Hand-over after the visit to the handling-cell builder

The customer builds cells that move truck castings between pallets and machining centres. They want a floor-mounted, heavy-payload, six-axis industrial robot arm, 60 a year, at a middle price: it must undercut the premium makes, but a stopped line costs them more than a cheap arm saves.

What they need:

- It carries 350 kg, gripper included, with the centre of mass 250 mm out from the tool face, on its axis.
- Reach is 3300 mm, from the first axis to the wrist centre.
- The first axis makes a whole turn, 180° either way.
- With the full load, the three main axes do at least 50°/s and the wrist axes 80°/s.
- It returns to a taught point within 0.5 mm.
- The grippers exist already, so the tool face is ISO 9409-1-200-6-M16.
- It is anchored to a concrete floor, with a foot inside 1 m by 1 m.
- The hall crane lifts 3 t, and the arm goes in with one lift.
- The supply is 400 V three-phase. The control cabinet stands apart and is a separate job; it can limit speed and acceleration.
- The hall has iron dust and coolant mist. Duty is two shifts for ten years.

ISO 10218-1 applies. Two points came up more than once. If the control fails at full speed with the rated load, the main axes must be caught mechanically before any of the structure collides. And if someone is trapped, the people at the robot must be able to free one axis at a time with the drives off, without freeing one by accident.

Their fitters are good mechanics with a crane and ordinary spanners, but no robot specialists. They want to change any motor on site without opening a joint, and to set the axis back to zero afterwards without a measuring system.

Processes and suppliers are open.

**Design reasoning**

**What 350 kg at full stretch asks**

1. **Load cases.** The load weighs 350 × 9.81 = 3434 N. With a 335 mm hand, its centre lies 585 mm beyond the wrist centre. That puts 2.0 kN·m on the tilt axis and, at a lever of 2382 mm, 8.2 kN·m on the elbow.

2. **The elbow is driven from the turntable.** In a serial arm, the level load alone puts 3434 × 3.492 = 12.0 kN·m on the shoulder. The elbow's motor and reducer, about 165 kg, would add 1.8. Instead, a crank beside the lower arm tilts the forearm through a rear link. The link takes the forearm's moment to the turntable, and the payload then loads axis 2 with only 3434 × 1.13 = 3.9 kN·m. One size of 9 kN·m reducer serves both shoulder axes. The price is a linkage that must stay clear of its dead points, so the controller holds axis 2 less axis 3 between −45° and 73°, counted from the arm 30° back and the forearm 15° up.

3. **Lengths.** The shoulder is 380 mm ahead of axis 1 and 980 mm up. The lower arm is 1170 mm. The forearm is 1777 mm long, on a line 310 mm above the elbow. With the arm 75° forward, the linkage keeps the forearm at least 17° below level, and the wrist centre reaches 380 + 1170 sin 75° + 1777 cos 17° + 310 sin 17° = 3300 mm. A forearm of 1730 mm would stop 45 mm short.

4. **Two balancers.** A 30 kN gas spring inside the lower arm acts at a lever of about 137 mm at 75° forward, which gives 4.1 kN·m. Axis 2 then holds an estimated 7.8 kN·m; without the spring it would pass 9. On the crank, a counterweight of about 290 kg at 0.83 m gives 2.4 kN·m and leaves axis 3 an estimated 8.8.

**Six drives**

5. **Torque.** Motor torque × ratio × 0.85 exceeds the reducer's rating on every axis, so the reducer governs:

| Axis | Motor gives, kN·m | Reducer rating | Needed |
|---|---|---|---|
| 1 | 57 N·m × 210: 10.2 | 8 | 5.8 to start the payload at 1.1 rad/s²; the arm's own mass adds to it, against a peak of 20 |
| 2 | 57 × 240: 11.6 | 9 | 7.8 to hold |
| 3 | 72 × 240: 14.7 | 9 | 8.8 to hold |
| 4 | 15 × 200: 2.6 | 2.4 | 2.0, hand bent square, plus the hand itself |
| 5 | 15 × 199: 2.5 | 2.25 | 2.0, plus the hand itself |
| 6 | 15 × 125: 1.6 | 1.2 | inertia only |

   The cycloidal reducers' own bearings carry the six axes, and a spherical roller bearing ties crank and lower arm together at the shoulder. Axis 1's bearing is rated for 42 kN·m of tilt and sees an estimated 41.6. Hence the controller limits axes 1 to 3 to 1.1 rad/s² with the full load; 1.2 would bring 29.3 at rest + 13.0 = 42.3. It also limits axis 1 to 59°/s beyond 2400 mm of reach, which is all that the cup at its stop can take.

6. **Spur gears only ahead of the reducers.** Axes 1, 4 and 5 need offset motors. The teeth have 0.16 mm of backlash a mesh, but the reducer divides it: on axis 1, 0.16 / 168 / 75 × 3600 = 0.05 mm at the tool face.

7. **Wrist motors ride at the wrist.** Motors at the elbow would need two concentric shafts down the forearm, and bevel gears. Carrying both 15 kg motors out front costs axis 3 only about 0.47 kN·m.

**A whole turn, with cables through the middle**

8. **Hollow axis 1.** Twelve cables rise through a 74 mm acetal liner. Below, they lie in a loose loop inside the base, with at least 1.35 m to twist in: 180 / 1.35 = 133°/m, against a rating of 180. Six of them climb the lower arm, four go on through hollow axis 4, and two end in a loop at the tilting wrist.

9. **A stop that slides.** A fixed 44 mm pin and a 44 mm dog would block about 16° of the turn. The pin therefore slides 54 mm either way in a rail, which gives back about 20°.

**Catching a runaway**

10. **Catchers for the main axes.** Axis 1 folds a steel cup: 165 kN × 56 mm = 9.2 kJ. Polyurethane buffers catch axis 2 and the linkage, and a polyurethane roller behind the shoulder catches the falling counterweight as the forearm rises. Driven down, axis 3 is stopped only by the linkage's buffers. The counterweight is ductile iron because the roller strikes back with an estimated 175 kN.

11. **Releasing a brake takes two buttons.** Seven flush buttons on the base's door, one to enable and one for each axis, let each brake be freed by itself. The supply is live only with the cabinet's key at "release".

**Structure**

12. **Ductile iron up to the elbow, aluminium in the long pieces beyond.** A356-T6 in the forearm and wrist housing weighs about 1/2.6 of iron at the same wall; the short forearm hub and wrist body stay iron. The forearm tube is 254 mm across with 13 mm walls. The wrist housing has an open mouth for the tilt motor, so its top and bottom walls there are about 23 mm.

13. **Rear link.** In an emergency stop with crank and lower arm folded to 30°, it sees (22.5 + 2.4) / (0.53 sin 30°) = 94 kN. The channel section, about 2840 mm² at the holes, sees some 55 MPa, its offset included.

14. **Pivots.** Elbow and link ends run on pairs of taper roller bearings. Shims under the caps set the preload, since cast forks vary and spread.

**Making 60 a year**

- The large hollow castings are poured in printed sand: 60 a year does not repay core boxes. Machined faces carry 3 mm of stock. Link, forearm hub and reducer covers are simple enough for patterns.
- Paired bearing and reducer seats are bored in line.
- Gears are 42CrMo4, quenched and tempered, cut last and nitrided, so they need no tooth grinding.
- Caps, pivot pins and motor mounts are turned, sheet covers are laser cut, and the cowl over axis 4 is spun.
- Motors, reducers, bearings, seals, gas spring, buffers and connectors are bought.

**Putting it together**

1. Fit rail, door, plug plate and floor cover to the base, and bolt it down in the shop.
2. Add the axis 1 reducer, turntable, guide tube and motor, then the stop roller, buffers and uncharged gas spring.
3. Join crank, link and lower arm, hoist them between the cheeks, and fit each shoulder reducer with its motor, near side first. Then pin the gas spring's top.
4. Pin on the elbow with its axis 4 drive, and shim the pivots.
5. Add hub, forearm, cowl, wrist housing, hand and tilt drive.
6. Mount the counterweight, draw in the harness with the base's door and plug plate off again, close the covers, grease, charge the gas spring and set the zeros.

In service, each motor comes out from outside, and its joint stays closed; on axes 1, 4 and 5 the gear room opens with it, and on axes 2 and 3 its screws also hold the mount that closes the grease space, so all five are drained first. Its brake goes with it, so the arm must be hung or propped first. A two-pin gauge in 6 mm holes then finds the axis's zero. The holes lie at different heights and distances on each joint, so six gauges are needed, each a stepped steel bar marked with its axis; only their holes are drawn so far.

**Check against the brief**

- 350 kg at 250 mm: to be tested. By estimate the drives hold the load within their ratings, but narrowly: on axis 5, 0.24 kN·m is left for the hand's own weight, and on axis 3 only 9 − 8.8 = 0.2 in all. Moving it is to be tested too, as axis 1's bearing then sees an estimated 41.6 of its 42 kN·m.
- Reach 3300 mm: met, with the arm 75° forward. The forearm's last 45 / cos 17° = 47 mm cost axis 3 3434 × 0.047 = 0.16 kN·m for the load and about 0.09 for the wrist, and the axis 1 bearing has room for them only at 1.1 rad/s².
- Whole turn: met, ±180°.
- Speed: met, against 50°/s for the main axes and 80 for the wrist. Axis 1 does 59°/s at full reach, axes 2 and 3 do 75, the wrist 90 or more. At 75°/s axis 2 takes all of its motor's 12 kW.
- Return within 0.5 mm: to be tested; the reducers decide it.
- Tool face: met, with six M16 on a 200 mm circle, a 125 mm pilot and a 12 mm dowel hole.
- Foot: met, 890 × 843 mm over the sockets. The pull on its eight M24 anchors in an emergency stop, and the concrete they need, are still to be worked out.
- 3 t in one lift: to be tested, by weighing and a trial lift; estimates run from 2400 to about 2700 kg.
- 400 V: met, as all six servo motors are 400 V types, fed from three phases.
- Dust and mist: to be tested.
- Ten years: to be tested. The wrist housing's mouth sees an estimated ±53 MPa against a fatigue limit of 55 to 60, the thinnest margin among the castings. The walls round the mouth must be thicker on the outside, as the wrist bolts pass close by them inside, by an amount to be worked out with the scatter of castings in mind; their weight falls on axis 3 and on axis 1's bearing. The life of reducers, bearings, cables and gas spring must be calculated from the cell's duty cycle.
- Runaway: missed where the lower arm leans far forward, as a forearm driven down then reaches the floor before any stop. So does a forearm 60° below level when the lower arm is driven forward: at 70° the wrist centre is down to 980 + 1170 cos 70° + 310 cos 60° − 1777 sin 60° = −4 mm, short of the front buffer. The rest is to be tested. A buffered stop must catch the crank before the arm reaches the floor, and its place must follow the lower arm's lean and withstand that arm's blow as well; room for it is still to be shown, and it costs some reach close to the floor. Fixed for 75° forward, it would hold the forearm within about 39° of level and, with the lower arm upright, the wrist 1.3 m up, too high for the pallets. Axis 1's cup has no energy in reserve, and just inside 2400 mm of reach, where the axis may do 80°/s, the load runs faster than at full reach: 2.985 × 1.396 = 4.2 m/s against 3.885 × 1.030 = 4.0. The counterweight's worst corner comes to an estimated 320 of 360 MPa. The cup needs a thicker wall, set by crush tests for the worse of these cases, and its pin, rail and dog must bear the higher force. After an unbraked crash, castings and reducers need inspection.
- Freeing a trapped person: to be tested under ISO 10218-1. Freed under load, axes 2 to 5 can fall, so a way to hold them must be found first, and the key must be within reach of the people at the robot, though the cabinet stands apart.
- Motor change: met, with the arm propped.
- Zeroing: to be tested, once the gauges are designed and made.
- Middle price: not costed.

**Open points: not yet in the model below**

- Crank stop, stronger cup, thicker wrist housing, zeroing gauges, a way to hold freed axes: no release without them.

design.py (build123d, millimetres) builds the pieces and their assembly, and ends with product, the parts list, where each made piece names the folder of its shop programs. Its other words: bodies: what moves as one, the first standing still; joins: how the copies of a body hold; joints: a tree, each at 0 in the pose drawn; stops: copies that meet at the end of a range; loops: pins that close a linkage; couples: gears, screws, belts and cables; cables: drawn only; order: each copy with the way it comes from, and how far; show: about six seconds of the product at work; stands: false if it is held, hung or bolted down; mounted: what a wall, door or bench holds; carries: the load of its use; yearly: how many are made in a year; spec: the ratings, loads, sizes and flows of such a product; drives: what moves each axis; tools: tool points with their payload. Part 1 of 5:

FILE: design.py
"""Six-axis parallel-link arm, 350 kg payload, 3300 mm reach."""

import math
from collections import namedtuple
from functools import cache

from build123d import *


# ---------------------------------------------------------------- axes and pose
SHOULDER_X, SHOULDER_Z = -380, 980  # the robot faces -x
ARM = 1170  # lower arm and rear link
CRANK = 530  # crank and elbow tail
RISE = 310  # elbow to the forearm's line
FOREARM = 1777  # elbow to the wrist centre
HAND = 335  # wrist centre to the tool face
BASE_TURN, ARM_LEAN, FOREARM_LIFT = -42, 30, 15

STOCK = 3  # on machined faces of castings
LEAD = 1  # lead-in of seats and spigots
CAST_BREAK, EDGE_BREAK, BREAK_RUN = 1, 0.5, 0.5  # chamfers where a machined face meets the cast skin, and on other cut edges; the cutter's point runs this far past the edge
CAST_ROUND = 3  # on edges that stay as cast
SLIP, FINE_SLIP, CAP_SLIP = 0.04, 0.02, 0.2  # off a spigot that slides home; off those that centre a motor on its reducer; off the bearing caps
WIDE_SLIP, PINION_PLAY = 0.1, 0.08  # off a large spigot whose seat is milled; on the milled seat of a motor that carries a pinion
PRESS = 0.04  # on a pin or journal that is pressed home
CORD, THIN_CORD, SQUEEZED, GLAND_W = 3, 2, 0.8, 1.3  # O-rings, and their glands' depth and width in cords
TOOLING, TOOLING_WELL = 9, (20, 12)  # holes that hold castings on the table, and the well for a screw's head
ZERO_HOLE = (6, 10)  # one in each link of an axis: a two-pin gauge enters both when the axis is at its zero
CLOCK_PIN, CLOCK_DEPTH, DOWEL_PLAY = (10, 24), 12, 0.03  # the dowel that clocks a link on its reducer's carrier
DIAMOND = (0.02, 2, 3)  # a diamond pin's free end: its undersize across the two lands, their width, and its undersize across the relieved sides
DISC_PIN, FOREARM_PIN = (10, 30, 10), (12, 30, 15)  # diamond pins: diameter, length, shank

# ---------------------------------------------------------------- base
PLATE_X, PLATE_Y, PLATE_T, PLATE_R = 890, 820, 40, 60
FOOT_W, FOOT_RELIEF = 140, 6
ANCHORS = [(sx * x, sy * (PLATE_Y / 2 - 55)) for x in (310, 390) for sx in (-1, 1) for sy in (-1, 1)]  # for M24
BASE_TOP, BASE_DECK, BASE_WALL = 215, (170, 195), 18
DOME = [(340, 30), (320, 110), (284, 174), (250, 210)]  # radius, height
SERVICE_BOX, PLUG_BOX = (-435, 340, 180), (400, 500, 200)  # end face, width, height
DOOR, PLUG_PLATE, PANEL_T = (310, 128), (440, 132), 4
GASKET_T, GASKET_SET = 1.5, 1.25  # as cut and as squeezed
DOOR_Z, PLUG_PLATE_Z, PANEL_RIM = 108, 114, 20
EARTH_LUG = (0, 360, 80)  # behind the plug plate
DOME_BOSS_R, DOME_BOSS_Z, DRAIN_ANGLE, DRAIN_L = 274, 193, -67.5, 100  # two bosses on the dome: the zero of axis 1 and its reducer's drain
BASE_RIB, BASE_RIB_Y = [(-60, 172), (-60, 44, 10), (-15, 44, 20), (140, 112, 14), (140, 172)], (165, 185)  # faces the plug plate, through whose opening its clips are reached
BASE_CLIPS = [(35, -40, 60), (25, 50, 98), (25, 120, 130)]  # bundle, x, z
BASE_LOOP = [((185, 165), (1, -1)), ((245, 0), (0, -1)), ((0, -215), (-1, 0)), ((-205, -95), (0, 1)), ((-115, 0), (1, 0))]  # the harness's way from the clips to the axis: place, heading
LOOP_Z, BASE_BEND = (30, 61, 87), 90  # its three bundles lie on the floor cover, one on the other; their bend from the sockets into the clips
FLOOR_COVER, FLOOR_RECESS, FLOOR_SCREW_R, FLOOR_GASKET = (692, 3), 12, 335, (648, 3, 2.4)  # closes the base from below; gasket: bore, as cut, as squeezed
RAIL, RAIL_Y, RAIL_Z, RAIL_BOLT_Y = (416, 132, 50), 316, 200, 53  # the stop of axis 1; one end stands out from behind the ring, for its crush cup's length
STOP_PIN, STOP_BLOCK, STOP_FOOT, STOP_PLAY = (44, 84), (70, 66), (82, 14), 0.4  # horn: diameter, height; block: length, width; foot: width, height
CUP, CUP_Z, CUP_STROKE = (45, 4.5, 94, 10), 27, 56  # a crush cup at each end of the rail: diameter, wall, length, bottom
STOP_DOWEL = (16, 40)  # hardened; two key the rail and two the dog, tight in the castings and a slip fit in these
STOP_TRAVEL = 54  # the dog pushes the pin along its rail, so that it meets a cup 2 degrees past either end of the whole turn

# ---------------------------------------------------------------- axis 1
SWING_TOP = 325  # output face of the reducer
SWING_PILOT, SWING_CASE_D, SWING_FLANGE_T = 380, 476, 35
SWING_BOLTS, SWING_CASE_R, SWING_OUT_R, SWING_CLOCK = 24, 215, 200, (190, 0)
SWING_MODULE, SWING_TEETH, SWING_FACE, SWING_GEAR_Z = 3, (40, 112), 30, 343
SWING_MOTOR_ANGLE, SWING_RATIO = -80, 75
SWING_CENTRES = SWING_MODULE * sum(SWING_TEETH) / 2
SKIRT_R, FLOOR, GEAR_ROOF, MOTOR_PAD = 340, 405, 380, 418
TUBE_D, TUBE_BORE, TUBE_L, TUBE_FLANGE, TUBE_SCREW_R = 90, 80, 230, (126, 6), 55
LINER_D, LINER_BORE, LINER_L = TUBE_BORE - 0.6, 74, TUBE_L + 12
CENTRE_PILOT, CENTRE_SCREW_R, WHEEL_WEB = 110, 65, 12  # the hollow reducers' input flange
ENTRY_T, ENTRY_ROWS = 14, [(6, 22), (25, 15), (-26, 15), (-11.5, 15)]  # x and pitch in the tube: power and encoder cables of axes 1 to 3, then of 4 to 6

# ---------------------------------------------------------------- turntable
FUNNEL = [(398, -334, 328, 326, 318), (490, -366, 300, 306, 274), (590, -408, 260, 298, 226), (700, -458, 220, 296, 170)]  # z, front, rear, half width, corner
FUNNEL_REAR, FUNNEL_WALL, DECK = -144, 20, (682, 715)
CHEEK_R, CHEEK_IN, CHEEK_OUT = 250, 265, 330
CHEEK_WEB = [(-575, 850, 12), (-470, 705, 80), (-190, 500, 90), (-170, 390, 10), (-102, 390, 10), (-136, 990, 12), (-380, 1000, 12)]
CHEEK_HAUNCH = [(706, -450, -378, 200, 34), (742, -488, -378, 254, 26), (778, -526, -378, 267, 18)]  # blends a cheek into the deck: z, front, rear, inner face, corner
FLOOR_T = 60  # under the cheeks
GUSSETS = [([(180, 395), (300, 395), (300, 596), (274, 596)], (-176, -136)), ([(214, 395), (300, 395), (300, 490), (274, 490)], (-140, -106))]  # inside the cheeks: y and z, from x to x
SILL_X, SILL_Y, SILL_TOP, SIDE_PAD_X, SIDE_PAD_Z = 245, 372, 415, 190, 392
STRUT_DROP, STRUT_TOP, STRUT_PIN = 150, (-15, 815), 25  # the balancer's pivots
STRUT_EYE_W, STRUT_GAP, PIN_FLOAT = 52, 30, 0.5  # its spherical eyes find their own place in the forks, which stay as cast; the pins stand proud of them
STRUT_LUG_Y, STRUT_WELL_Y = 66, 180
BUFFER, FOLD_BUFFER, BUFFER_STUD = (125, 63), (80, 80), (12, 28)  # of the lower arm and of the linkage: diameter, height; their studs
FRONT_BUFFER, FRONT_TILT = (-560, 0, 690), 10  # it leans toward the foot of the arm's front wall, which meets it 2 degrees past the front limit
NOSE_UNDERSIDE = [(-630, 672), (-403, 602), (-440, 690)]  # a corbel from the funnel carries the deck's nose
BACK_BUFFER = (-323, -108, 698)  # meets the lower arm 2 degrees past its rear limit
TAIL_PAD = (278, 108, 200)  # centre, length, width
ROLLER_AT, ROLLER_D, ROLLER_BORE, ROLLER_LUG = (425, 520), 140, 40, (90, 138, 78)  # lugs: inner face, outer face, radius
BRACKET_FOOT, BRACKET_SPOT = 28, (30, 2)  # spot faces under its screws' heads: diameter, depth
DOG_X, DOG, DOG_NOSE = -298, (84, 110, 20, 72), 44  # length, width, foot, height
GUARD_Y, GUARD_FOOT, GUARD_T = -340, 30, 5
HARNESS_Y, DECK_CLAMP_X, SWING_OUT_PILOT = 95, -296, 356
GUARD = [(-125, 0), (200, 0), (200, 125), (-72, 505), (-125, 440)]  # x, height over the sill
GUARD_EYE = (22, 680, 11)  # x, z, radius
GLAND_PLATE, GLAND_T = [(-120, 438, 24), (196, 438, 24), (196, 545, 30), (20, 622, 200), (-120, 636, 6)], 2
GLAND_SCREWS, GROMMETS, GROMMET_HOLE = [(-20, 452), (100, 452), (-102, 545), (-60, 608), (110, 562)], [(168, 504), (168, 468)], 25
SILL_CLIP = (25, 20, 356)  # holds the cables of axis 3: bundle, x, y

# ---------------------------------------------------------------- axes 2 and 3; levels run outward from the hub's face
HUB_Y, HUB_PILOT, HUB_BOLTS, HUB_BOLT_R, HUB_CLOCK_R = 250, 330, 24, 138, 118
CHEEK_BORE, CHEEK_BOLTS, CHEEK_BOLT_R, CASE_FLANGE_D = 390, 32, 215, 466
CASE_SEAT = CHEEK_OUT - HUB_Y
CASE_TOP, COVER_TOP, DISC_TOP = CASE_SEAT + 25, CASE_SEAT + 55, CASE_SEAT + 75
DISC_D, DISC_BOLTS, DISC_BOLT_R, DISC_DOWELS = 310, 28, 143, (7, 21)  # dowels take two of the places
STUD_PLACE, STUD = 25, (52, 26)  # the mastering stud takes one bolt's place
STUD_RELIEF = 1.5  # it seats on the floor of that bolt's well, and its head stands clear of the cover's cast skin
MOUNT_H, MOUNT_CORNER, MOUNT_POCKET, SPIGOT_H = 90, 266, (120, 24, 14), 7
SHOULDER_RATIO = 240

# ---------------------------------------------------------------- motors: square, pilot, bolt circle, screw, flange, shaft, shaft length, ends of stator, brake and encoder, key
Motor = namedtuple("Motor", "square pilot circle screw flange shaft stub stator brake end key hub")
BIG = Motor(220, 200, 235, 12, 22, 42, 110, 205, 275, 360, (12, 8, 80, 5), 60)
LONG = BIG._replace(stator=325, brake=395, end=480)
SMALL = Motor(130, 110, 145, 8, 14, 24, 54, 165, 215, 268, (8, 7, 40, 4), 40)
COLLAR, PILOT_H = 5, 4  # a motor's shaft shoulder and pilot stand this far out of its flange

# ---------------------------------------------------------------- lower arm: z, front, rear, half width
ARM_ROWS = [(140, -256, 262, 172), (240, -259, 260, 173), (340, -262, 236, 176), (450, -267, 196, 183), (550, -271, 158, 190), (650, -271, 124, 197),
            (760, -258, 102, 204), (870, -233, 99, 208), (970, -205, 110, 210), (1070, -173, 125, 210), (ARM, -138, 138, 210)]
ARM_WALL, ARM_EDGE, SLOT_DROP, ARM_SLOT = 14, 26, 90, (160, 875, 90)  # slot: half width, floor, corner
EAR_R, LEG_Y, LEG_R = 143, (140, 183), 96
ARM_FOOT = [(150, 200, 270, 40), (168, 200, 270, 40), (202, 160, 164, 20)]  # the blend from the side into the hub: y, x, z, corner
ARM_WINDOW = [(-18, 765, 30), (-104, 598, 32), (48, 584, 32)]
ARM_BEAD = [(216, 144, 6), (254, 144, 4), (252, 240, 200), (228, 340, 200), (188, 450, 200), (137, 588, 4), (104, 588, 4), (196, 330, 200)]  # runs round the rear opening, and into the buffers' backing above it
FORK_RIBS, FORK_RIB_T = [(-90, 740), (44, 780)], 16  # front face and foot of two ribs across the arm under the slot, which hold the ears against their taper bearings' thrust
ARM_PADS = [(-10, 548), (-10, 1010)]
ARM_REAR_OPENING = (120, 550, 70)  # room for the crank's fork: half width, top, corner
FRONT_STRIKER = [(-257, 68, 4), (-259, 150, 0), (-254, 206, 4), (-208, 190, 10), (-208, 130, 20), (-230, 68, 8)]  # a heavy bead along the front wall's foot, which meets the deck's buffer
BACK_STRIKER = [(206, 27), (337, -43, 8), (352, -14, 14), (262, 200, 4), (216, 200, 4), (180, 120)]  # a lug on the hub's rim
BACK_PAD, BACK_STRIKER_Y = [(244, 7, 6), (337, -43, 8), (350, -16, 10), (290, 56, 20), (258, 46, 10)], (-182, -120, -48)  # widens its face to the buffer's
FOLD_BUFFERS, FOLD_Y = [(92, 660, 0), (72, 743, 27)], 67  # x, z and slope of the pairs that the counterweight and the elbow's tail meet as the linkage folds
FOLD_HALF, FOLD_RIM = 122, 53  # the pocket that sinks them into the rear wall: its half width, and its reach past a buffer's centre
FOLD_BACKING = [(146, 572), (62, 594, 14), (62, 696, 20), (22, 778, 10), (32, 804, 10), (58, 820, 8), (58, 860), (92, 846), (92, 770), (116, 660)]
SUPPORT, SUPPORT_FLOAT = (80, 140, 40, 180), 1  # between arm and crank: bore, outside, width, outer face; its outer ring floats

# ---------------------------------------------------------------- pivots: taper bearing, hub face, ear faces, seal, cap
Pivot = namedtuple("Pivot", "pin outside width cone cup hub ear_in ear_out back seal cap cap_t screws screw_r")
ELBOW_PIVOT = Pivot(80, 140, 28.25, 26, 22, 150, 156, 215, 176, (100, 120, 12), 184, 16, 10, 82)
LINK_PIVOT = Pivot(60, 110, 23.75, 22, 19, 38, 42, 95, 58, (70, 90, 10), 150, 15, 8, 65)
SHIM_T, SHIM_RIM = 2, 5
CONE_PRESS, CUP_SLIP = 0.01, 0.02  # the pin is over size for the cones; the cups' seats are over size, so that the caps can move them
END_PLATE_T, END_PLATE_RIM, END_GAP = 10, 5.5, 0.5  # a plate on each end of the pin clamps cones, spacers and hub together

# ---------------------------------------------------------------- crank, counterweight, link
CRANK_R, CRANK_Y, CRANK_REAR, CRANK_FLOOR, FORK_R = 225, 196, 700, (-150, -108), 82
CRANK_BOSS, CRANK_BOSS_R = (-36, -143), 44
CRANK_PLATE = [(-CRANK_R, 440, CRANK_R - 1), (-CRANK_R, -278, CRANK_R - 1), (222, -182, 60), (330, -218, 60), (486, -220, 50), (528, -158, 30), (382, 2, 80)]
CRANK_NECK = [(338, -134, 30), (422, -56, 24), (466, -104, 0), (548, -116, 10), (548, -160, 30), (480, -214, 40), (338, -208, 30)]  # box beam from the plate to the fork
NECK_FLARE = [(173, 374, 52, -40), (187, 346, 50, 24), (CRANK_Y + 1, 212, 22, 110)]  # y, front, drop, lift
NECK_CORE = [(372, -160, 10), (420, -116, 12), (504, -150, 8), (470, -186, 14), (372, -184, 10)]
WEIGHT_BOLTS = [(y, z) for y in (-64, 64) for z in (-34, -120)]
WEIGHT_DOWELS, WEIGHT_BAR = [(0, -30), (0, -124)], 66  # the bar carries the stop roller's blow from the wings to the bolts
WING = {120: [(610, 85), (642, -30), (714, -134), (860, -102), (950, 10), (905, 150), (730, 152)],
        235: [(648, 118), (684, -28), (742, -114), (878, -92), (955, 10), (920, 148), (765, 160)],
        356: [(722, 160), (765, -20), (806, -80), (900, -84), (960, 10), (938, 140), (822, 170)]}
WEIGHT_END, WEIGHT_Y = [(730, 60, 8), (848, -152, 14), (948, -116, 60), (988, -40, 60), (976, 152, 14)], (350, 500)
TUNNEL, TOE = (152, 118), 78  # half width and roof; the horns' toes meet the roller, and have 32 of stroke before the roof would meet its lugs
HORN, HORN_Y = [(715, 110, 10), (850, 110, 20), (872, TOE, 12), (975, TOE, 12), (950, 135, 30), (840, 190, 200), (745, 212, 120), (690, 180, 10)], (48, 86)
HORN_NOSE = [(615, 144, 10), (640, 80, 8), (724, 110, 8), (732, 176, 8), (703, 193, 10)]  # meets the linkage's buffers
HORN_RIB, TOE_BRIDGE = [(715, 116, 8), (938, 112, 8), (932, 138, 20), (838, 180, 100), (740, 186, 30), (700, 160, 10)], [(880, TOE, 6), (968, TOE, 8), (956, 116, 10), (886, 106, 8)]
WEIGHT_CORE = {112: [(686, 58), (740, -54), (844, -8), (870, 58)], 250: [(726, 102), (786, -40), (876, -20), (882, 84)],
               340: [(812, 88), (830, -8), (884, -20), (882, 88)], 440: [(812, 32), (880, -92), (922, -54), (924, 82)]}  # no larger than the foundry needs
LINK_ROWS = [(0, 58), (200, 50), (420, 45), (750, 45), (970, 50), (ARM, 58)]  # along, half depth
LINK_HALF, LINK_EYE = 36, 64
LINK_HOLES = [90, 185, 400, 465, 630, 770, 985, 1080]

# ---------------------------------------------------------------- elbow and axis 4; x runs back from the elbow
ELBOW_ROWS = [(-206, 62, 200, 96), (-150, -14, 204, 126), (-82, -96, 198, 140), (0, -122, 198, 142), (92, -96, 214, 135), (190, -56, 214, 112), (290, -58, 172, 80), (400, -72, 134, 68)]  # x, bottom, top, half width
ELBOW_WALL, ELBOW_HUB_R, RING_R, RING_FACE, RING_BACK, DRUM_R, DRUM_BACK = 14, 88, 232, -225, -190, 176, -130
STRAP, STRAP_T, STRAP_HALF = [(-200, 540), (-10, 500), (140, 378), (262, 170)], 36, 55
STRAP_HOLES, STRAP_SLOPE, STRAP_SPAN = (150, 0, 365), 39, 82  # two M8 through the strap, for the user's hoses
ROLL_OUT, ROLL_PILOT, ROLL_FLANGE, ROLL_BODY, ROLL_CARRIER = -330, 300, (416, 20), 346, 300
ROLL_BOLTS, ROLL_CASE_R, ROLL_OUT_R, ROLL_RATIO = 16, 190, 128, 61
ROLL_ROOF, ROLL_GEAR_X, ROLL_MOTOR_ANGLE, TRUMPET_X = -155, -185, 22.5, -30
WRIST_MODULE, PINION_TEETH, ROLL_TEETH, IDLER_TEETH, TILT_TEETH, WRIST_FACE = 2.5, 28, 92, 76, 60, 25
ROLL_CENTRES = WRIST_MODULE * (PINION_TEETH + ROLL_TEETH) / 2
ELBOW_CLAMP, ROLL_PORTS = (160, 100, 220), [(-70, RISE + 78), (-62, RISE - 88)]
ELBOW_LUG_T = 16  # the cable clamp's lug is as thin as the wall that feeds it
ELBOW_PLUG, ROLL_ZERO_ANGLE = (399, -43), 56.25  # on the tail's near side: x, z
HUB_SKIRT, HUB_STEP, HUB_FRONT, HUB_RING = -280, -350, -360, 202  # the forearm's hub, under the cowl

# ---------------------------------------------------------------- forearm
BAND_R, BAND_X, BAND_SCREW_X, BAND_SCREWS = 215, -228, -297, 16  # the band's screws hold only the cowl
COWL_T, COWL_CREASE, COWL_CONE, COWL_FRONT, COWL_BORE = 3, -366, 28, -456, 323  # the cone is a spun cowl over the forearm's bolts
HUB_D = 2 * (BAND_R - COWL_T) - 0.6
REAR_FLANGE, REAR_PILOT, REAR_BOLTS, REAR_BOLT_R, THROAT_R = (198, 28), 290, 16, 184, 159  # bolts the forearm face to face on its hub
THROAT_FILLET, THROAT_WALL = 10, (26, 50)  # the fillet runs out on the bolts' seat; the wall is doubled over this length
BELL = [(THROAT_R, -474, 8), (149, -502, 120), (132, -640, 900)]  # radius, x, blend
TUBE_R, TUBE_END, TUBE_WALL, END_FLANGE = 127, -1272, 13, 30  # the forearm parts from the wrist housing here, to fit the mill
END_PILOT, END_BOLTS, END_BOLT_R, ROOT_FLANGE, ROOT_BORE = 160, 12, 96, 26, 134  # the bolts are reached through the wrist's mouth
HATCH_X, HATCH_Y, HATCH_R, HATCH_SPAN, HATCH_T = (-615, -1147), -136, 76, 27, 3
HATCH_BACKING = 16  # metal behind the rear hatch's seat, where the bell flares away from it
HATCH_SCREWS = [(-91, 0), (91, 0)] + [(x, z) for x in (-45, 45) for z in (-61, 61)]
FOREARM_PADS = (-755, -1135)
FOREARM_CLAMP = (HATCH_X[1] + 15, 105, 0)  # inside, across from the front hatch

# ---------------------------------------------------------------- wrist; x runs back from the wrist centre
ROOT_X = FOREARM + TUBE_END
SHANK_ROWS = [(205, 228, 132, 60), (290, 228, 132, 60), (360, 208, 131, 74), (428, 158, 128, 108), (ROOT_X - 15, 125, 125, 122)]  # x, far side, half height, far corner
SHANK_WALLS = (24, 23, 23, 17, TUBE_WALL)  # row by row: thick where the shank is open, thin where its bolts pass
MOUTH = [(432, -134, 0), (388, -104, 80), (300, -20, 300), (215, 70, 30)]
PRONG_R, PRONG_IN, GEAR_WALL, PRONG_OUT, GEAR_COVER_T = 165, 132, (170, 190), 242, 6
PRONG_BLEND, PRONG_BLEND_Z = [(130, PRONG_IN + 10), (130, PRONG_IN + 3), (184, 116, 120), (216, 76), (226, 76), (226, PRONG_IN + 10)], (107, 130)  # carries each edge of the mouth into the prong
TILT_OUT, TILT_PILOT, TILT_FLANGE, TILT_CARRIER = 104, 230, (290, 20), 200
TILT_CASE_BOLTS, TILT_CASE_R, TILT_OUT_BOLTS, TILT_OUT_R, TILT_RATIO = 16, 130, 12, 80, 93
IDLER_X = WRIST_MODULE * (TILT_TEETH + IDLER_TEETH) / 2
TILT_MOTOR_X = IDLER_X + WRIST_MODULE * (IDLER_TEETH + PINION_TEETH) / 2
TILT_GEAR_Y, IDLER_BEARING, IDLER_HUB = 201, (25, 47, 12), 28
TILT_DISC_R, TILT_DISC_Y, TILT_COVER_T = 160, 76, 2
NECK, NECK_X, HEAD_R, HEAD_X = 140, -96, 124, (-228, -176)
TURN_OUT, TURN_PILOT, TURN_FLANGE, TURN_CARRIER = -305, 200, (244, 28), 180
TURN_CASE_BOLTS, TURN_CASE_R, TURN_OUT_BOLTS, TURN_OUT_R, TURN_RATIO = 16, 111, 12, 76, 125
HEAD_TOOLING_R = 114  # leaves 5 of land outside the reducer's O-ring
TOOL_D, TOOL_CIRCLE, TOOL_PILOT = 250, 200, (125, 10)  # ISO 9409-1-200-6-M16
MOUTH_PAD, NECK_HOLES, TILT_ZERO_ANGLE = (455, 36, 64, -133), [(-124, -30)], -100  # x, length, height and face of the pad behind the mouth
MOUTH_CLIP, NECK_CLIP, WRIST_CLIP = (305, -10, 82), (-112, -NECK / 2, 7), 18  # the loop of motor 6's cables lies between two clips, beside the motor

# ---------------------------------------------------------------- small parts
BACKLASH, KEYWAY_PLAY = 0.08, 0.04  # off each gear's teeth
BIG_WASHER, SMALL_WASHER = (50, 13.5, 6), (32, 9, 4)
BOARD, BOARD_T, BOARD_HOLES, BOARD_CENTRE, STANDOFF = (140, 54), 1.6, [(x, y) for x in (-65, 0, 65) for y in (-22, 22)], (-40, 12), 10
BUTTON_TABS, TAB_DEPTH = [(x, y) for x in (-3.5, 3.5) for y in (-3, 3)], 33  # two for each pole
BUTTON_HOLE, BUTTON_SPOTS = 16.2, [(x, -31) for x in (-115, *range(-70, 61, 26))]  # the enable button, then one for each brake
BOARD_PLUGS = {"backup": (36, -22), "battery": (54, -22)}
BUTTON_PLUGS, COIL_PLUGS = ([(18 * k, y) for k in range(-3, 4)] for y in (14, -12))  # across from each button's plug lies its brake's, and the release supply's from the enable button's
PLUG_PITCH = 2.5
BATTERY, BATTERY_CENTRE = (60, 40, 30), (95, 8)
Socket = namedtuple("Socket", "x length width screws")  # heavy-duty connectors 24 B and 10 B: the panel's cut-out, and the span of the screws
POWER_SOCKET, WRIST_SOCKET, SIGNAL_SOCKET = SOCKETS = Socket(-125, 112, 36, (130, 32)), Socket(0, 65, 36, (83, 32)), Socket(125, 112, 36, (130, 32))
EARTH_STUD = (-52, 37)
CABLE_D = {"large": 16, "small": 11, "signal": 8}
CLIP_WALL, CLIP_REACH, CLIP_FOOT, CLIP_W = 2.8, 8, 2, 15  # P-clips: round the bundle, from the bundle to the screw, under its head, and the band
CLAMP, CLAMP_SCREW, CLAMP_PLATE_T = (84, 30, 32), 32, 3
CLAMP_SLOT, LANE = (12, 8.8), 15  # two halves squeeze a power and an encoder cable, 19 together, in each slot
LOCK_WASHER = (8.4, 15, 0.8)

PITCH = {3: 0.5, 4: 0.7, 5: 0.8, 6: 1, 8: 1.25, 10: 1.5, 12: 1.75, 16: 2, 20: 2.5}
CLEAR = {3: 3.4, 4: 4.5, 5: 5.5, 6: 6.6, 8: 9, 10: 11, 12: 13.5, 16: 17.5, 20: 22}
LOW, HIGH = (Align.CENTER, Align.CENTER, Align.MIN), (Align.CENTER, Align.CENTER, Align.MAX)
UP, DOWN, FAR, NEAR, BACK, FRONT = (0, 0, 1), (0, 0, -1), (0, 1, 0), (0, -1, 0), (1, 0, 0), (-1, 0, 0)


# ================================================================ sketching aids
def polar(r, angle):
    return r * math.cos(math.radians(angle)), r * math.sin(math.radians(angle))


def slip_r(d, play=SLIP):
    return (d - play) / 2


def ring(count, r, start=0.0):
    return [polar(r, start + 360 * k / count) for k in range(count)]


def on(origin, normal):
    """A face's plane. Its own x is the piece's x, or y on faces that look along x."""
    return Plane(origin, x_dir=(0, 1, 0) if abs(normal[0]) == 1 else (1, 0, 0), z_dir=normal)


def seen(plane, points):
    """Points given on the piece's two axes across the plane's normal, in the plane's own terms."""
    k = max(range(3), key=lambda i: abs(tuple(plane.z_dir)[i]))
    local = [plane.to_local_coords(Vector(*p[:k], tuple(plane.origin)[k], *p[k:])) for p in points]
    return [(p.X, p.Y) for p in local]


def joined(arcs):
    """A face from (start, heading, end) arcs with straight lines between them."""
    edges = []
    for (start, heading, end), (following, _, _) in zip(arcs, arcs[1:] + arcs[:1]):
        if (end - start).length > 1e-6:
            edges.append(Edge.make_tangent_arc(start, heading, end))
        edges.append(Edge.make_line(end, following))
    return Face(Wire(edges))


def rounded(corners, radius=0):
    """A polygon whose corners (x, y) or (x, y, radius) are rounded."""
    points, arcs = [Vector(c[0], c[1]) for c in corners], []
    for k, corner in enumerate(corners):
        a, b = (points[k - 1] - points[k]).normalized(), (points[(k + 1) % len(points)] - points[k]).normalized()
        reach = (corner[2] if len(corner) > 2 else radius) / math.tan(math.radians(a.get_angle(b)) / 2)
        arcs.append((points[k] + a * reach, -a, points[k] + b * reach))
    return joined(arcs)


def belt(*circles):
    """The outline of a belt round circles (x, y, radius), counter-clockwise."""
    normals = []
    for (x0, y0, r0), (x1, y1, r1) in zip(circles, circles[1:] + circles[:1]):
        way = Vector(x1 - x0, y1 - y0)
        lean, way = (r0 - r1) / way.length, way.normalized()
        normals.append(way * lean + Vector(way.Y, -way.X) * math.sqrt(1 - lean * lean))
    return joined([(Vector(x, y) + normals[k - 1] * r, Vector(-normals[k - 1].Y, normals[k - 1].X), Vector(x, y) + normals[k] * r) for k, (x, y, r) in enumerate(circles)])


def oblong(x0, x1, y0, y1, radius=0):
    return rounded([(x0, y0), (x1, y0), (x1, y1), (x0, y1)], radius)


def centred(length, width, radius):
    return oblong(-length / 2, length / 2, -width / 2, width / 2, radius)


def disc(x, y, r):
    return Face(Wire.make_circle(r, Plane((x, y, 0))))


def slab(outline, axis, a, b, edge=0):
    """An outline on the two other axes, extruded from a to b along "x", "y" or "z", with rounded rims."""
    a, b = sorted((a, b))
    plane = {"x": Plane.YZ.offset(a), "y": Plane.XZ.offset(-b), "z": Plane.XY.offset(a)}[axis]
    with BuildPart() as part:
        extrude(plane * outline, amount=b - a, dir=plane.z_dir)
        if edge:
            ends = part.faces().filter_by(plane).sort_by(Axis(plane.origin, plane.z_dir))
            fillet(ends[0].edges() + ends[-1].edges(), edge)
    return part.part


def turned(profile, plane=Plane.XY):
    """A profile of (radius, height) or (radius, height, corner radius), revolved about the plane's normal."""
    with BuildPart() as part:
        revolve(Plane(plane.origin, plane.x_dir, -plane.y_dir) * rounded(profile), Axis(plane.origin, plane.z_dir))
    return part.part


def tube(bore, outside, a, b, plane=Plane.XY):
    return turned([(bore / 2, a), (outside / 2, a), (outside / 2, b), (bore / 2, b)], plane)


# ================================================================ machined features; each plane lies on the finished face and looks out of the metal
PAD_CORNER, HEADROOM, OVERRUN = 10, 9, 3
Facing = namedtuple("Facing", "plane outer inner", defaults=[0])
Pad = namedtuple("Pad", "plane length width over", defaults=[HEADROOM])
Bore = namedtuple("Bore", "plane d depth cored lead", defaults=[0, LEAD])
Spigot = namedtuple("Spigot", "plane d height around lead", defaults=[LEAD])
Slot = namedtuple("Slot", "plane width depth length")  # along the plane's y, open at both ends
Undercut = namedtuple("Undercut", "plane outer inner cutter")  # the back of a flange, where bolt heads bear; cutter: a disc's diameter, width and neck
Holes = namedtuple("Holes", "plane spots d depth kind well pitch lead", defaults=["drill", None, None, 0])  # kind: drill, tap, ream, sink or hold; well: counterbore (d, depth); lead: chamfer at the mouth
Rim = namedtuple("Rim", "plane d size", defaults=[CAST_BREAK])  # the chamfer round a round face
Border = namedtuple("Border", "plane outline size inside", defaults=[CAST_BREAK, False])  # the chamfer round any other face, or inside a pocket's mouth


def mouth_d(holes):
    return holes.well[0] if holes.well else holes.d


def border_path(cut):
    """The way of the chamfer cutter's point."""
    return cut.outline.outer_wire().offset_2d(-BREAK_RUN if cut.inside else BREAK_RUN, Kind.INTERSECTION)


def border_chip(cut):
    depth = cut.size + BREAK_RUN
    floor = cut.plane.offset(-depth) * Face(border_path(cut))
    with BuildPart() as chip:
        if not cut.inside:
            extrude(floor, amount=depth, dir=cut.plane.z_dir)
        extrude(floor, amount=depth, dir=cut.plane.z_dir, taper=-45 if cut.inside else 45, mode=Mode.ADD if cut.inside else Mode.SUBTRACT)
    return chip.part


def machine(cuts):
    """Cuts the features into the part that is being built."""
    for cut in cuts.values():
        if isinstance(cut, Facing):
            r = max(cut.inner / 2 - OVERRUN, 0)
            add(turned([(r, 0), (cut.outer / 2, 0), (cut.outer / 2, HEADROOM), (r, HEADROOM)], cut.plane), mode=Mode.SUBTRACT)
        elif isinstance(cut, Pad):
            extrude(cut.plane * oblong(-cut.length / 2, cut.length / 2, -cut.width / 2, cut.width / 2, PAD_CORNER), amount=cut.over, dir=cut.plane.z_dir, mode=Mode.SUBTRACT)
        elif isinstance(cut, Slot):
            with Locations(cut.plane):
                Box(cut.width, cut.length, cut.depth, align=HIGH, mode=Mode.SUBTRACT)
        elif isinstance(cut, Undercut):
            add(tube(cut.inner, cut.outer, 0, cut.cutter[1], cut.plane), mode=Mode.SUBTRACT)
        elif isinstance(cut, Bore):
            r = cut.d / 2
            mouth = [(r, -cut.lead), (r + cut.lead, 0)] if cut.lead else [(r, 0)]
            add(turned([(0, -cut.depth), (r, -cut.depth), *mouth, (0, 0)], cut.plane), mode=Mode.SUBTRACT)
        elif isinstance(cut, Spigot):
            r = cut.d / 2
            add(turned([(r, -cut.height), (cut.around / 2, -cut.height), (cut.around / 2, HEADROOM), (r - cut.lead, HEADROOM), (r - cut.lead, 0), (r, -cut.lead)], cut.plane), mode=Mode.SUBTRACT)
        elif isinstance(cut, Rim):
            r = cut.d / 2
            add(turned([(r - cut.size, 0), (r + BREAK_RUN, -cut.size - BREAK_RUN), (r + BREAK_RUN, 0)], cut.plane), mode=Mode.SUBTRACT)
        elif isinstance(cut, Border):
            add(border_chip(cut), mode=Mode.SUBTRACT)
        else:
            with Locations(*places(cut)):
                Cylinder(cut.d / 2, cut.depth, align=HIGH, mode=Mode.SUBTRACT)
                if cut.lead:
                    Cone(mouth_d(cut) / 2 - BREAK_RUN, mouth_d(cut) / 2 + cut.lead, cut.lead + BREAK_RUN, align=HIGH, mode=Mode.SUBTRACT)
                if cut.kind == "sink":
                    Cone(cut.d / 2, cut.well / 2, (cut.well - cut.d) / 2, align=HIGH, mode=Mode.SUBTRACT)
                elif cut.well:
                    Cylinder(cut.well[0] / 2, cut.well[1], align=HIGH, mode=Mode.SUBTRACT)
                if cut.kind == "hold":
                    with Locations((0, 0, -cut.well[1])):
                        Cone(1, cut.well[0] / 2, 0.6 * (cut.well[0] / 2 - 1), align=HIGH, mode=Mode.SUBTRACT)


def places(holes, lift=0.0, frame=Location()):
    """Where the screws of these holes stand, their heads lifted from the plane."""
    return [frame * holes.plane.location * Pos(x, y, lift) for x, y in holes.spots]


def holes_at(origin, normal, points, *sizes, **more):
    plane = on(origin, normal)
    return Holes(plane, seen(plane, points), *sizes, **more)


def gland(plane, d, cord):
    """A step round a pilot; the flange that closes it squeezes the O-ring by a fifth."""
    return Bore(plane, round(d + 2 * GLAND_W * cord, 1), SQUEEZED * cord, d, 0)


def ports(origin, normal, points, depth):
    """To fill and drain a gear cavity: M10 x 1 for taper plugs."""
    return holes_at(origin, normal, points, 10, depth, "tap", pitch=1)


def clamp_screws(plane, depth):
    return Holes(plane, [(-CLAMP_SCREW, 0), (CLAMP_SCREW, 0)], 8, depth, "tap")


def zero_hole(mouth, way):
    return Holes(Plane(mouth, z_dir=way), [(0, 0)], *ZERO_HOLE, "ream")


def stud_holes(plane, spots):
    return Holes(plane, spots, BUFFER_STUD[0], BUFFER_STUD[1] + 3, "tap")


def clock_hole(plane, spot):
    return Holes(plane, [spot], CLOCK_PIN[0], CLOCK_DEPTH, "ream")


def clip_screws(frames, depth):
    """A P-clip's frame lies under its bundle, which runs along y."""
    planes = [Plane(frame * Pos(d / 2 + CLIP_REACH, 0, 0)) for d, frame in frames]
    return Holes(planes[0], [tuple(planes[0].to_local_coords(plane.origin))[:2] for plane in planes], 6, depth, "tap")


def finished(blank, cuts):
    with BuildPart() as part:
        add(blank)
        machine(cuts)
    return part.part


def motor_screws(motor, turn=0):
    return ring(4, motor.circle / 2, 45 + turn)


def ear_boss_d(pivot):
    return pivot.cap + 2 * (SHIM_RIM + CAST_BREAK)


def ear_cuts(pivot, x, z, name):
    """Bearing and seal seats, cap face and cap screws in both ears of a pivot."""
    cuts, step = {}, pivot.back - 2
    for side, word in ((-1, "near"), (1, "far")):
        face, cored = on((x, side * pivot.ear_out, z), (0, side, 0)), pivot.seal[1] - 2 * STOCK
        cuts |= {f"{word} {name} cap face": Facing(face, pivot.cap + 2 * SHIM_RIM + 12, cored),
                 f"{word} {name} cap edge": Rim(face, ear_boss_d(pivot)),
                 f"{word} {name} bearing seat": Bore(face, pivot.outside + CUP_SLIP, pivot.ear_out - step, pivot.outside - 2 * STOCK),
                 f"{word} {name} seal seat": Bore(face.offset(step - pivot.ear_out), pivot.seal[1], step - pivot.ear_in + 1, cored),
                 f"{word} {name} cap screws": Holes(face, ring(pivot.screws, pivot.screw_r), 8, 19, "tap")}
    return cuts


def ear_core(pivot, x, z):
    """The cored holes of both ears."""
    step, seal, seat, out = pivot.back - 2 + STOCK, pivot.seal[1] / 2 - STOCK, pivot.outside / 2 - STOCK, pivot.ear_out + 20
    return turned([(0, -out), (seat, -out), (seat, -step), (seal, -step), (seal, step), (seat, step), (seat, out), (0, out)], on((x, 0, z), FAR))


def ear_boss(pivot, x, z, side):
    return slab(disc(x, z, ear_boss_d(pivot) / 2), "y", side * (pivot.ear_out - 20), side * (pivot.ear_out + STOCK))


# ================================================================ base
def panel_screws(size):
    return [(k * (size[0] / 2 - 10), s * (size[1] / 2 - 10)) for k in (-1, 0, 1) for s in (-1, 1)]


DOOR_FACE, PLUG_FACE = on((SERVICE_BOX[0], 0, DOOR_Z), FRONT), on((0, PLUG_BOX[0], PLUG_PLATE_Z), FAR)
RAIL_FACE, FLOOR_FACE = on((0, RAIL_Y, RAIL_Z), UP), on((0, 0, FLOOR_RECESS), DOWN)
RAIL_BOLTS, RAIL_DOWELS = ([(x, side * RAIL_BOLT_Y) for x in row for side in (-1, 1)] for row in ((-190, -60, 60, 190), (0,)))
FLOOR_SCREWS = ring(12, FLOOR_SCREW_R, 15)
DRAIN = Plane((*polar(DOME_BOSS_R, DRAIN_ANGLE), DOME_BOSS_Z), z_dir=(*polar(1, DRAIN_ANGLE), 0))
RIB_CLIPS = [(d, Plane((x, BASE_RIB_Y[1], z), x_dir=UP, z_dir=FAR).location) for d, x, z in BASE_CLIPS]
BASE_RING, FOOT_FACES = SWING_CASE_D + 8, [on((0, side * (PLATE_Y - FOOT_W) / 2, 0), DOWN) for side in (-1, 1)]
FOOT_OUTLINES = [rounded([(-PLATE_X / 2, -side * FOOT_W / 2), (PLATE_X / 2, -side * FOOT_W / 2), (PLATE_X / 2, side * FOOT_W / 2, PLATE_R), (-PLATE_X / 2, side * FOOT_W / 2, PLATE_R)][::side]) for side in (1, -1)]
BASE_CUTS = {
    "tooling holes": Holes(on((0, 0, PLATE_T), UP), [(x, y) for x in (-395, 395) for y in (-225, 225)], TOOLING, PLATE_T),
    "front foot": Pad(FOOT_FACES[0], PLATE_X + 20, FOOT_W + 20),
    "front foot edge": Border(FOOT_FACES[0], FOOT_OUTLINES[0]),
    "rear foot": Pad(FOOT_FACES[1], PLATE_X + 20, FOOT_W + 20),
    "rear foot edge": Border(FOOT_FACES[1], FOOT_OUTLINES[1]),
    "reducer face": Facing(on((0, 0, BASE_TOP), UP), SWING_CASE_D + 20, SWING_PILOT - 2 * STOCK),
    "reducer face edge": Rim(on((0, 0, BASE_TOP), UP), BASE_RING),
    "reducer seat": Bore(on((0, 0, BASE_TOP), UP), SWING_PILOT, 18, SWING_PILOT - 2 * STOCK),
    "seal seat": Bore(on((0, 0, BASE_DECK[1]), UP), 110, 13, TUBE_D + 8),
    "reducer bolts": Holes(on((0, 0, BASE_TOP), UP), ring(SWING_BOLTS, SWING_CASE_R), 12, 28, "tap"),
    "stop pad": Pad(RAIL_FACE, RAIL[0] + 24, RAIL[1] + 10),
    "stop bolts": Holes(RAIL_FACE, RAIL_BOLTS, 12, 26, "tap"),
    "stop dowels": Holes(RAIL_FACE, RAIL_DOWELS, STOP_DOWEL[0] - DOWEL_PLAY, STOP_DOWEL[1] / 2, "ream"),
    "grease way": Holes(DRAIN, [(0, 0)], 9, DRAIN_L),
    "grease port": Holes(DRAIN, [(0, 0)], 10, 12, "tap", pitch=1),
    "zero hole": zero_hole((0, -DOME_BOSS_R, DOME_BOSS_Z), NEAR),
    "floor screws": Holes(FLOOR_FACE, FLOOR_SCREWS, 6, 13, "tap"),
    "clip screws": clip_screws(RIB_CLIPS, 13),
    "earth screws": Holes(on(EARTH_LUG, FAR), [(0, 0)], 8, 18, "tap"),
    "anchor holes": Holes(on((0, 0, PLATE_T), UP), ANCHORS, 26, PLATE_T + 1),
    "door screws": Holes(DOOR_FACE, panel_screws(DOOR), 6, BASE_WALL + 2, "tap"),
    "plug plate screws": Holes(PLUG_FACE, panel_screws(PLUG_PLATE), 6, BASE_WALL + 2, "tap"),
}


def dome(inset, top):
    with BuildPart() as part:
        with BuildSketch(Plane.XZ):
            with BuildLine():
                curve = Spline(*[(r - inset * (1 + 0.1 * k), z - inset * 0.1 * k * k / 2) for k, (r, z) in enumerate(DOME)])
                Polyline(curve @ 1, (0, (curve @ 1).Y), (0, top), ((curve @ 0).X, top), curve @ 0)
            make_face()
        revolve(axis=Axis.Z)
    return part.part


@cache
def base_casting():
    (end, wide, high), (back, broad, tall), w = SERVICE_BOX, PLUG_BOX, BASE_WALL
    with BuildPart() as room:
        add(dome(w, -10))
        add(slab(oblong(-400, 400, -400, 400), "z", BASE_DECK[0], 300), mode=Mode.SUBTRACT)
        add(slab(oblong(w - wide / 2, wide / 2 - w, PLATE_T + 4, high - w, 10), "x", end + w, -150))
        add(slab(oblong(w - broad / 2, broad / 2 - w, PLATE_T + 4, BASE_DECK[0] - 2, 10), "y", 130, back - w))
    with BuildPart() as base:
        add(slab(oblong(-PLATE_X / 2, PLATE_X / 2, -PLATE_Y / 2, PLATE_Y / 2, PLATE_R), "z", -STOCK, PLATE_T))
        fillet(base.faces().sort_by(Axis.Z)[-1].edges(), 6)
        add(slab(oblong(-500, 500, FOOT_W - PLATE_Y / 2, PLATE_Y / 2 - FOOT_W), "z", -10, FOOT_RELIEF), mode=Mode.SUBTRACT)
        add(dome(0, 20))
        add(slab(rounded([(-wide / 2, 20), (wide / 2, 20), (wide / 2, high, 14), (-wide / 2, high, 14)]), "x", end, -150, CAST_ROUND))
        add(slab(rounded([(-broad / 2, 20), (broad / 2, 20), (broad / 2, tall, 14), (-broad / 2, tall, 14)]), "y", 110, back, CAST_ROUND))
        add(slab(disc(0, 0, BASE_RING / 2), "z", 190, BASE_TOP + STOCK))
        add(room.part, mode=Mode.SUBTRACT)
        add(slab(oblong(EARTH_LUG[0] - 15, EARTH_LUG[0] + 15, PLATE_T - 8, EARTH_LUG[2] + 14, 8), "y", EARTH_LUG[1] - 26, EARTH_LUG[1]))
        add(slab(disc(0, 0, FLOOR_COVER[0] / 2 + 4), "z", -10, FLOOR_RECESS), mode=Mode.SUBTRACT)
        add(slab(rounded(BASE_RIB), "y", *BASE_RIB_Y))
        add(slab(Pos(0, RAIL_Y) * centred(RAIL[0] + 4, RAIL[1] + 4, 8), "z", tall - 39, RAIL_Z + STOCK))
        add(slab(Pos(0, RAIL_Y) * centred(RAIL[0] + 30, RAIL[1] + 12, 8), "z", RAIL_Z + STOCK, 240), mode=Mode.SUBTRACT)
        for mouth in (DRAIN, BASE_CUTS["zero hole"].plane):
            add(turned([(0, -24), (12, -24), (12, 0, 2), (0, 0)], mouth))
        add(slab(disc(0, 0, SWING_PILOT / 2 - STOCK), "z", BASE_DECK[1], 240), mode=Mode.SUBTRACT)
        add(slab(disc(*polar(DOME_BOSS_R - DRAIN_L - 4, DRAIN_ANGLE), 15), "z", DOME_BOSS_Z - 7, 240), mode=Mode.SUBTRACT)  # sump
        add(turned([(0, BASE_DECK[0] - 1), (TUBE_D / 2 + 12, BASE_DECK[0] - 1), (TUBE_D / 2 + 4, BASE_DECK[0] + 7), (TUBE_D / 2 + 4, 240), (0, 240)]), mode=Mode.SUBTRACT)
        for face, (length, height) in ((DOOR_FACE, DOOR), (PLUG_FACE, PLUG_PLATE)):
            extrude(face * oblong(PANEL_RIM - length / 2, length / 2 - PANEL_RIM, PANEL_RIM - height / 2, height / 2 - PANEL_RIM, 8), amount=w + 2, dir=-face.z_dir, mode=Mode.SUBTRACT)
    return base.part


def make_base():
    return finished(base_casting(), BASE_CUTS)


# ================================================================ turntable
SWING_MOTOR = polar(SWING_CENTRES, SWING_MOTOR_ANGLE)
TABLE_BOLTS = [p for p in ring(SWING_BOLTS, SWING_OUT_R, 180 / SWING_BOLTS) if math.dist(p, SWING_MOTOR) > 150]
TAIL_BOLTS = [(x, y) for x in (-32, 32) for y in (-56, 0, 56)]
DOG_BOLTS, DOG_DOWELS = [(x, y) for x in (-27, 27) for y in (-38, 38)], [(0, -38), (0, 38)]
GUARD_SCREWS = [(x, GUARD_Y - 19) for x in (-70, 50, 170)]
STRUT_FOOT, DECK_CLAMP = (SHOULDER_X, SHOULDER_Z - STRUT_DROP), on((DECK_CLAMP_X, HARNESS_Y, sum(DECK) / 2), BACK)
FRONT_SEAT, BACK_SEAT = Plane(FRONT_BUFFER).rotated((0, FRONT_TILT, 0)), on(BACK_BUFFER, BACK)
SILL_RAIL = [(-GUARD_Y, FLOOR - 10), (SILL_Y - 1, FLOOR - 10), (SILL_Y - 1, SILL_TOP, CAST_ROUND), (-GUARD_Y, SILL_TOP, CAST_ROUND)]  # y, z
SILL_CLIP_AT = Pos(*SILL_CLIP[1:], SILL_TOP)
MOTOR_SEAT, BRACKET_SEAT = disc(*SWING_MOTOR, MOUNT_CORNER / 2) & oblong(-200, 300, GUARD_Y + 4, 0), Pos(TAIL_PAD[0], 0) * centred(*TAIL_PAD[1:], 12)
DOG_SEAT = Pos(DOG_X, 0) * centred(DOG[0] + 4, DOG[1] + 4, 10)

TABLE_CUTS = {
    "tooling holes": Holes(on((0, 0, FLOOR), UP), [polar(285, a) for a in (-32, 35, 62, 88)], TOOLING, 36),
    "reducer face": Facing(on((0, 0, SWING_TOP), DOWN), 464, 340),
    "reducer pilot": Bore(on((0, 0, SWING_TOP), DOWN), SWING_OUT_PILOT, 8, 350, 0),
    "reducer pilot gland": gland(on((0, 0, SWING_TOP), DOWN), SWING_OUT_PILOT, CORD),
    "dog seat": Pad(on((DOG_X, 0, SWING_TOP), DOWN), DOG[0] + 16, DOG[1] + 20),
    "dog seat edge": Border(on((0, 0, SWING_TOP), DOWN), DOG_SEAT),
    "dog screws": Holes(on((DOG_X, 0, SWING_TOP), DOWN), DOG_BOLTS, 16, 28, "tap"),
    "dog dowels": Holes(on((DOG_X, 0, SWING_TOP), DOWN), DOG_DOWELS, STOP_DOWEL[0] - DOWEL_PLAY, STOP_DOWEL[1] / 2, "ream"),
    "reducer dowel": clock_hole(on((0, 0, SWING_TOP), DOWN), SWING_CLOCK),
    "motor face": Facing(on((*SWING_MOTOR, MOTOR_PAD), UP), MOUNT_CORNER + 6, 140),
    "motor face edge": Border(on((0, 0, MOTOR_PAD), UP), MOTOR_SEAT.face()),
    "motor pilot": Bore(on((*SWING_MOTOR, MOTOR_PAD), UP), BIG.pilot + PINION_PLAY, SPIGOT_H + 1, 140, 0),
    "motor gland": gland(on((*SWING_MOTOR, MOTOR_PAD), UP), BIG.pilot, CORD),
    "motor screws": Holes(on((*SWING_MOTOR, MOTOR_PAD), UP), motor_screws(BIG), 12, 22, "tap"),
    "tube face": Facing(on((0, 0, FLOOR), UP), TUBE_FLANGE[0] + 14, TUBE_D - 2 * STOCK),
    "tube seat": Bore(on((0, 0, FLOOR), UP), TUBE_D + 0.1, FLOOR - GEAR_ROOF + 1, TUBE_D - 2 * STOCK, 0),
    "tube gland": gland(on((0, 0, FLOOR), UP), TUBE_D, THIN_CORD),
    "tube screws": Holes(on((0, 0, FLOOR), UP), ring(4, TUBE_SCREW_R, 45), 6, 13, "tap"),
    "reducer bolts": Holes(on((0, 0, FLOOR), UP), TABLE_BOLTS, CLEAR[16], FLOOR - SWING_TOP + 4, well=(26, 7)),
    "bracket seat": Pad(on((TAIL_PAD[0], 0, MOTOR_PAD), UP), TAIL_PAD[1] + 10, TAIL_PAD[2] + 10),
    "bracket seat edge": Border(on((0, 0, MOTOR_PAD), UP), BRACKET_SEAT),
    "bracket screws": Holes(on((TAIL_PAD[0], 0, MOTOR_PAD), UP), TAIL_BOLTS, 16, 31, "tap"),
    "balancer pin": holes_at((0, -STRUT_LUG_Y, 0), NEAR, [STRUT_FOOT], STRUT_PIN, 2 * STRUT_LUG_Y + 1, "ream"),
    "front bumper stud": stud_holes(FRONT_SEAT, [(0, 0)]),
    "back bumper stud": stud_holes(BACK_SEAT, [(0, 0)]),
    "clip screw": clip_screws([(SILL_CLIP[0], SILL_CLIP_AT)], 13),
    "skirt zero hole": zero_hole((-SKIRT_R, 0, FLOOR - 35), FRONT),
    "guard screws": Holes(on((0, 0, SILL_TOP), UP), GUARD_SCREWS, 8, 17, "tap"),
    "clamp screws": clamp_screws(DECK_CLAMP, 16),
    "grease port": ports((0, 0, FLOOR), UP, [polar(125, 35)], FLOOR - GEAR_ROOF + 1),
}
for side, word in ((-1, "near"), (1, "far")):
    cheek = on((SHOULDER_X, side * CHEEK_OUT, SHOULDER_Z), (0, side, 0))
    TABLE_CUTS |= {f"{word} cheek face": Facing(cheek, 2 * CHEEK_R + 8, CHEEK_BORE - 2 * STOCK),
                   f"{word} cheek edge": Rim(cheek, 2 * CHEEK_R),
                   f"{word} cheek bore": Bore(cheek, CHEEK_BORE, CHEEK_OUT - CHEEK_IN + 1, CHEEK_BORE - 2 * STOCK),
                   f"{word} cheek bolts": Holes(cheek, ring(CHEEK_BOLTS, CHEEK_BOLT_R), 16, 30, "tap"),
                   f"{word} zero hole": zero_hole((SHOULDER_X - side * CHEEK_R, side * (CHEEK_IN + 25), SHOULDER_Z), (-side, 0, 0)),
                   f"{word} lifting pads": holes_at((0, side * (SILL_Y + 5), 0), (0, side, 0), [(s * SIDE_PAD_X + d, SIDE_PAD_Z) for s in (-1, 1) for d in (-31, 31)], 16, 26, "tap")}


def funnel(inset, rows):
    return Solid.make_loft([(Plane.XY.offset(z) * oblong(front + inset, rear - inset, inset - half, half - inset, corner - inset)).outer_wire() for z, front, rear, half, corner in rows])


@cache
def turntable_casting():
    x, z = SHOULDER_X, SHOULDER_Z
    with BuildPart() as shell:
        add(funnel(0, FUNNEL))
        add(funnel(FUNNEL_WALL, [(FUNNEL[0][0] - 2, *FUNNEL[0][1:]), *FUNNEL[1:-1], (FUNNEL[-1][0] + 2, *FUNNEL[-1][1:])]), mode=Mode.SUBTRACT)
        add(slab(oblong(FUNNEL_REAR, 400, -400, 400), "z", 380, 720), mode=Mode.SUBTRACT)
        add(slab(rounded([(-128, 390), (128, 390), (112, 528, 96), (-112, 528, 96)]), "x", -450, -200), mode=Mode.SUBTRACT)  # cable arch
    with BuildPart() as nose:
        seat = [tuple(FRONT_SEAT.from_local_coords((along, 0)))[::2] for along in (76, -72)]
        add(slab(rounded([*NOSE_UNDERSIDE, (-466, 700), *seat]), "y", -130, 130))
        add(slab(belt((*FRONT_BUFFER[:2], BUFFER[0] / 2 + 3), (-420, 0, 120)), "z", 580, DECK[1]), mode=Mode.INTERSECT)
    with BuildPart() as table:
        add(turned([(0, GEAR_ROOF), (175, GEAR_ROOF, 4), (175, SWING_TOP - STOCK), (226, SWING_TOP - STOCK), (229, GEAR_ROOF, 8), (SKIRT_R - 22, GEAR_ROOF, 8),
                    (SKIRT_R - 20, SWING_TOP + 5), (SKIRT_R, SWING_TOP + 5, 5), (SKIRT_R, FLOOR, 8), (0, FLOOR)]))
        add(turned([(220, SWING_TOP + 3), (250, SWING_TOP + 3), (SKIRT_R - 12, FLOOR - FLOOR_T), (SKIRT_R - 12, GEAR_ROOF + 2), (220, GEAR_ROOF + 2)])
            & slab(rounded([(-400, -400), (150, -400), (150, -100), (-20, -100), (-20, 400), (-400, 400)]), "z", 300, 400))  # thick under the cheeks and the motor
        add(shell.part)
        add(slab(rounded([(-300, -285), (-300, 285), (-430, 285, 90), (-474, 150, 80), (-474, -150, 80), (-430, -285, 90)]), "z", *DECK, 8))
        add(slab(oblong(BACK_BUFFER[0], 0, BACK_BUFFER[1] - 82, BACK_BUFFER[1] + 82, 10), "z", DECK[0] - 1, DECK[1] + 1), mode=Mode.SUBTRACT)  # room for the buffer to bulge
        add(nose.part)
        for side in (-1, 1):
            add(slab(rounded(CHEEK_WEB), "y", side * (CHEEK_IN + 5), side * (CHEEK_OUT - 6), 8))
            loft([Plane.XY.offset(height) * oblong(front, rear, *sorted((side * inner, side * 310)), corner) for height, front, rear, inner, corner in CHEEK_HAUNCH], ruled=True)
            for profile, span in GUSSETS:
                add(slab(rounded([(side * y, height) for y, height in profile]), "x", *span))
            add(slab(rounded([(-140, 395), (-85, 395), (-85, 408), (-106, 480), (-140, 480)]), "y", side * 282, side * (CHEEK_OUT - 10)))
            add(slab(disc(x, z, CHEEK_R), "y", side * CHEEK_IN, side * (CHEEK_OUT + STOCK)))
            add(slab(belt((*STRUT_FOOT, 46), (x - 70, DECK[1] - 8, 10), (x + 44, DECK[1] - 8, 10)), "y", side * STRUT_GAP, side * STRUT_LUG_Y))
            add(slab(rounded([(-SILL_X, side * 225), (SILL_X, side * 225), (SILL_X, side * SILL_Y, 12), (-SILL_X, side * SILL_Y, 12)]), "z", GEAR_ROOF - 10, FLOOR - 3))
            add(slab(rounded([(side * y, *rest) for y, *rest in SILL_RAIL]), "x", 10 - SILL_X, SILL_X - 10))
            for s in (-1, 1):
                add(slab(oblong(s * SIDE_PAD_X - 52, s * SIDE_PAD_X + 52, SIDE_PAD_Z - 27, SIDE_PAD_Z + 21, 8), "y", side * (SILL_Y - 36), side * (SILL_Y + 5)))
        add(slab(oblong(-368, -270, 134, 176, 14), "z", 388, 450, 6))  # lug beside the arch
        add(slab(oblong(HARNESS_Y - 44, HARNESS_Y + 44, DECK[0] - 1, DECK[1] + 1, 4), "x", DECK_CLAMP_X - 20, DECK_CLAMP_X))
        add(turned([(0, -48), (30, -48), (BUFFER[0] / 2, -6, 4), (BUFFER[0] / 2, 0), (0, 0)], BACK_SEAT))
        add(slab(DOG_SEAT, "z", SWING_TOP - STOCK, SWING_TOP + 34))
        add(slab(disc(*SWING_MOTOR, 88), "z", SWING_TOP + 1, GEAR_ROOF + 5) - slab(disc(0, 0, 190), "z", 300, 400))
        add(slab(MOTOR_SEAT, "z", GEAR_ROOF + 2, MOTOR_PAD + STOCK))
        add(slab(BRACKET_SEAT, "z", FLOOR - 5, MOTOR_PAD + STOCK))
        add(slab(oblong(224, SKIRT_R, -TAIL_PAD[2] / 2, TAIL_PAD[2] / 2) & disc(0, 0, SKIRT_R - 10), "z", GEAR_ROOF - 16, GEAR_ROOF + 2))  # thick under the stop bracket
        add(slab(disc(0, 0, TUBE_FLANGE[0] / 2 + 3), "z", FLOOR - 5, FLOOR + STOCK))
        add(slab(disc(*SWING_MOTOR, 70), "z", SWING_GEAR_Z - 6, 450), mode=Mode.SUBTRACT)
        add(slab(disc(0, 0, TUBE_D / 2 - STOCK), "z", 300, 450), mode=Mode.SUBTRACT)
        for side in (-1, 1):
            add(slab(disc(x, z, CHEEK_BORE / 2 - STOCK), "y", side * 240, side * 350), mode=Mode.SUBTRACT)
    return table.part


def make_turntable():
    return finished(turntable_casting(), TABLE_CUTS)


BRACKET_SOLE = centred(TAIL_PAD[1], 2 * (ROLLER_LUG[1] - 3), 8)
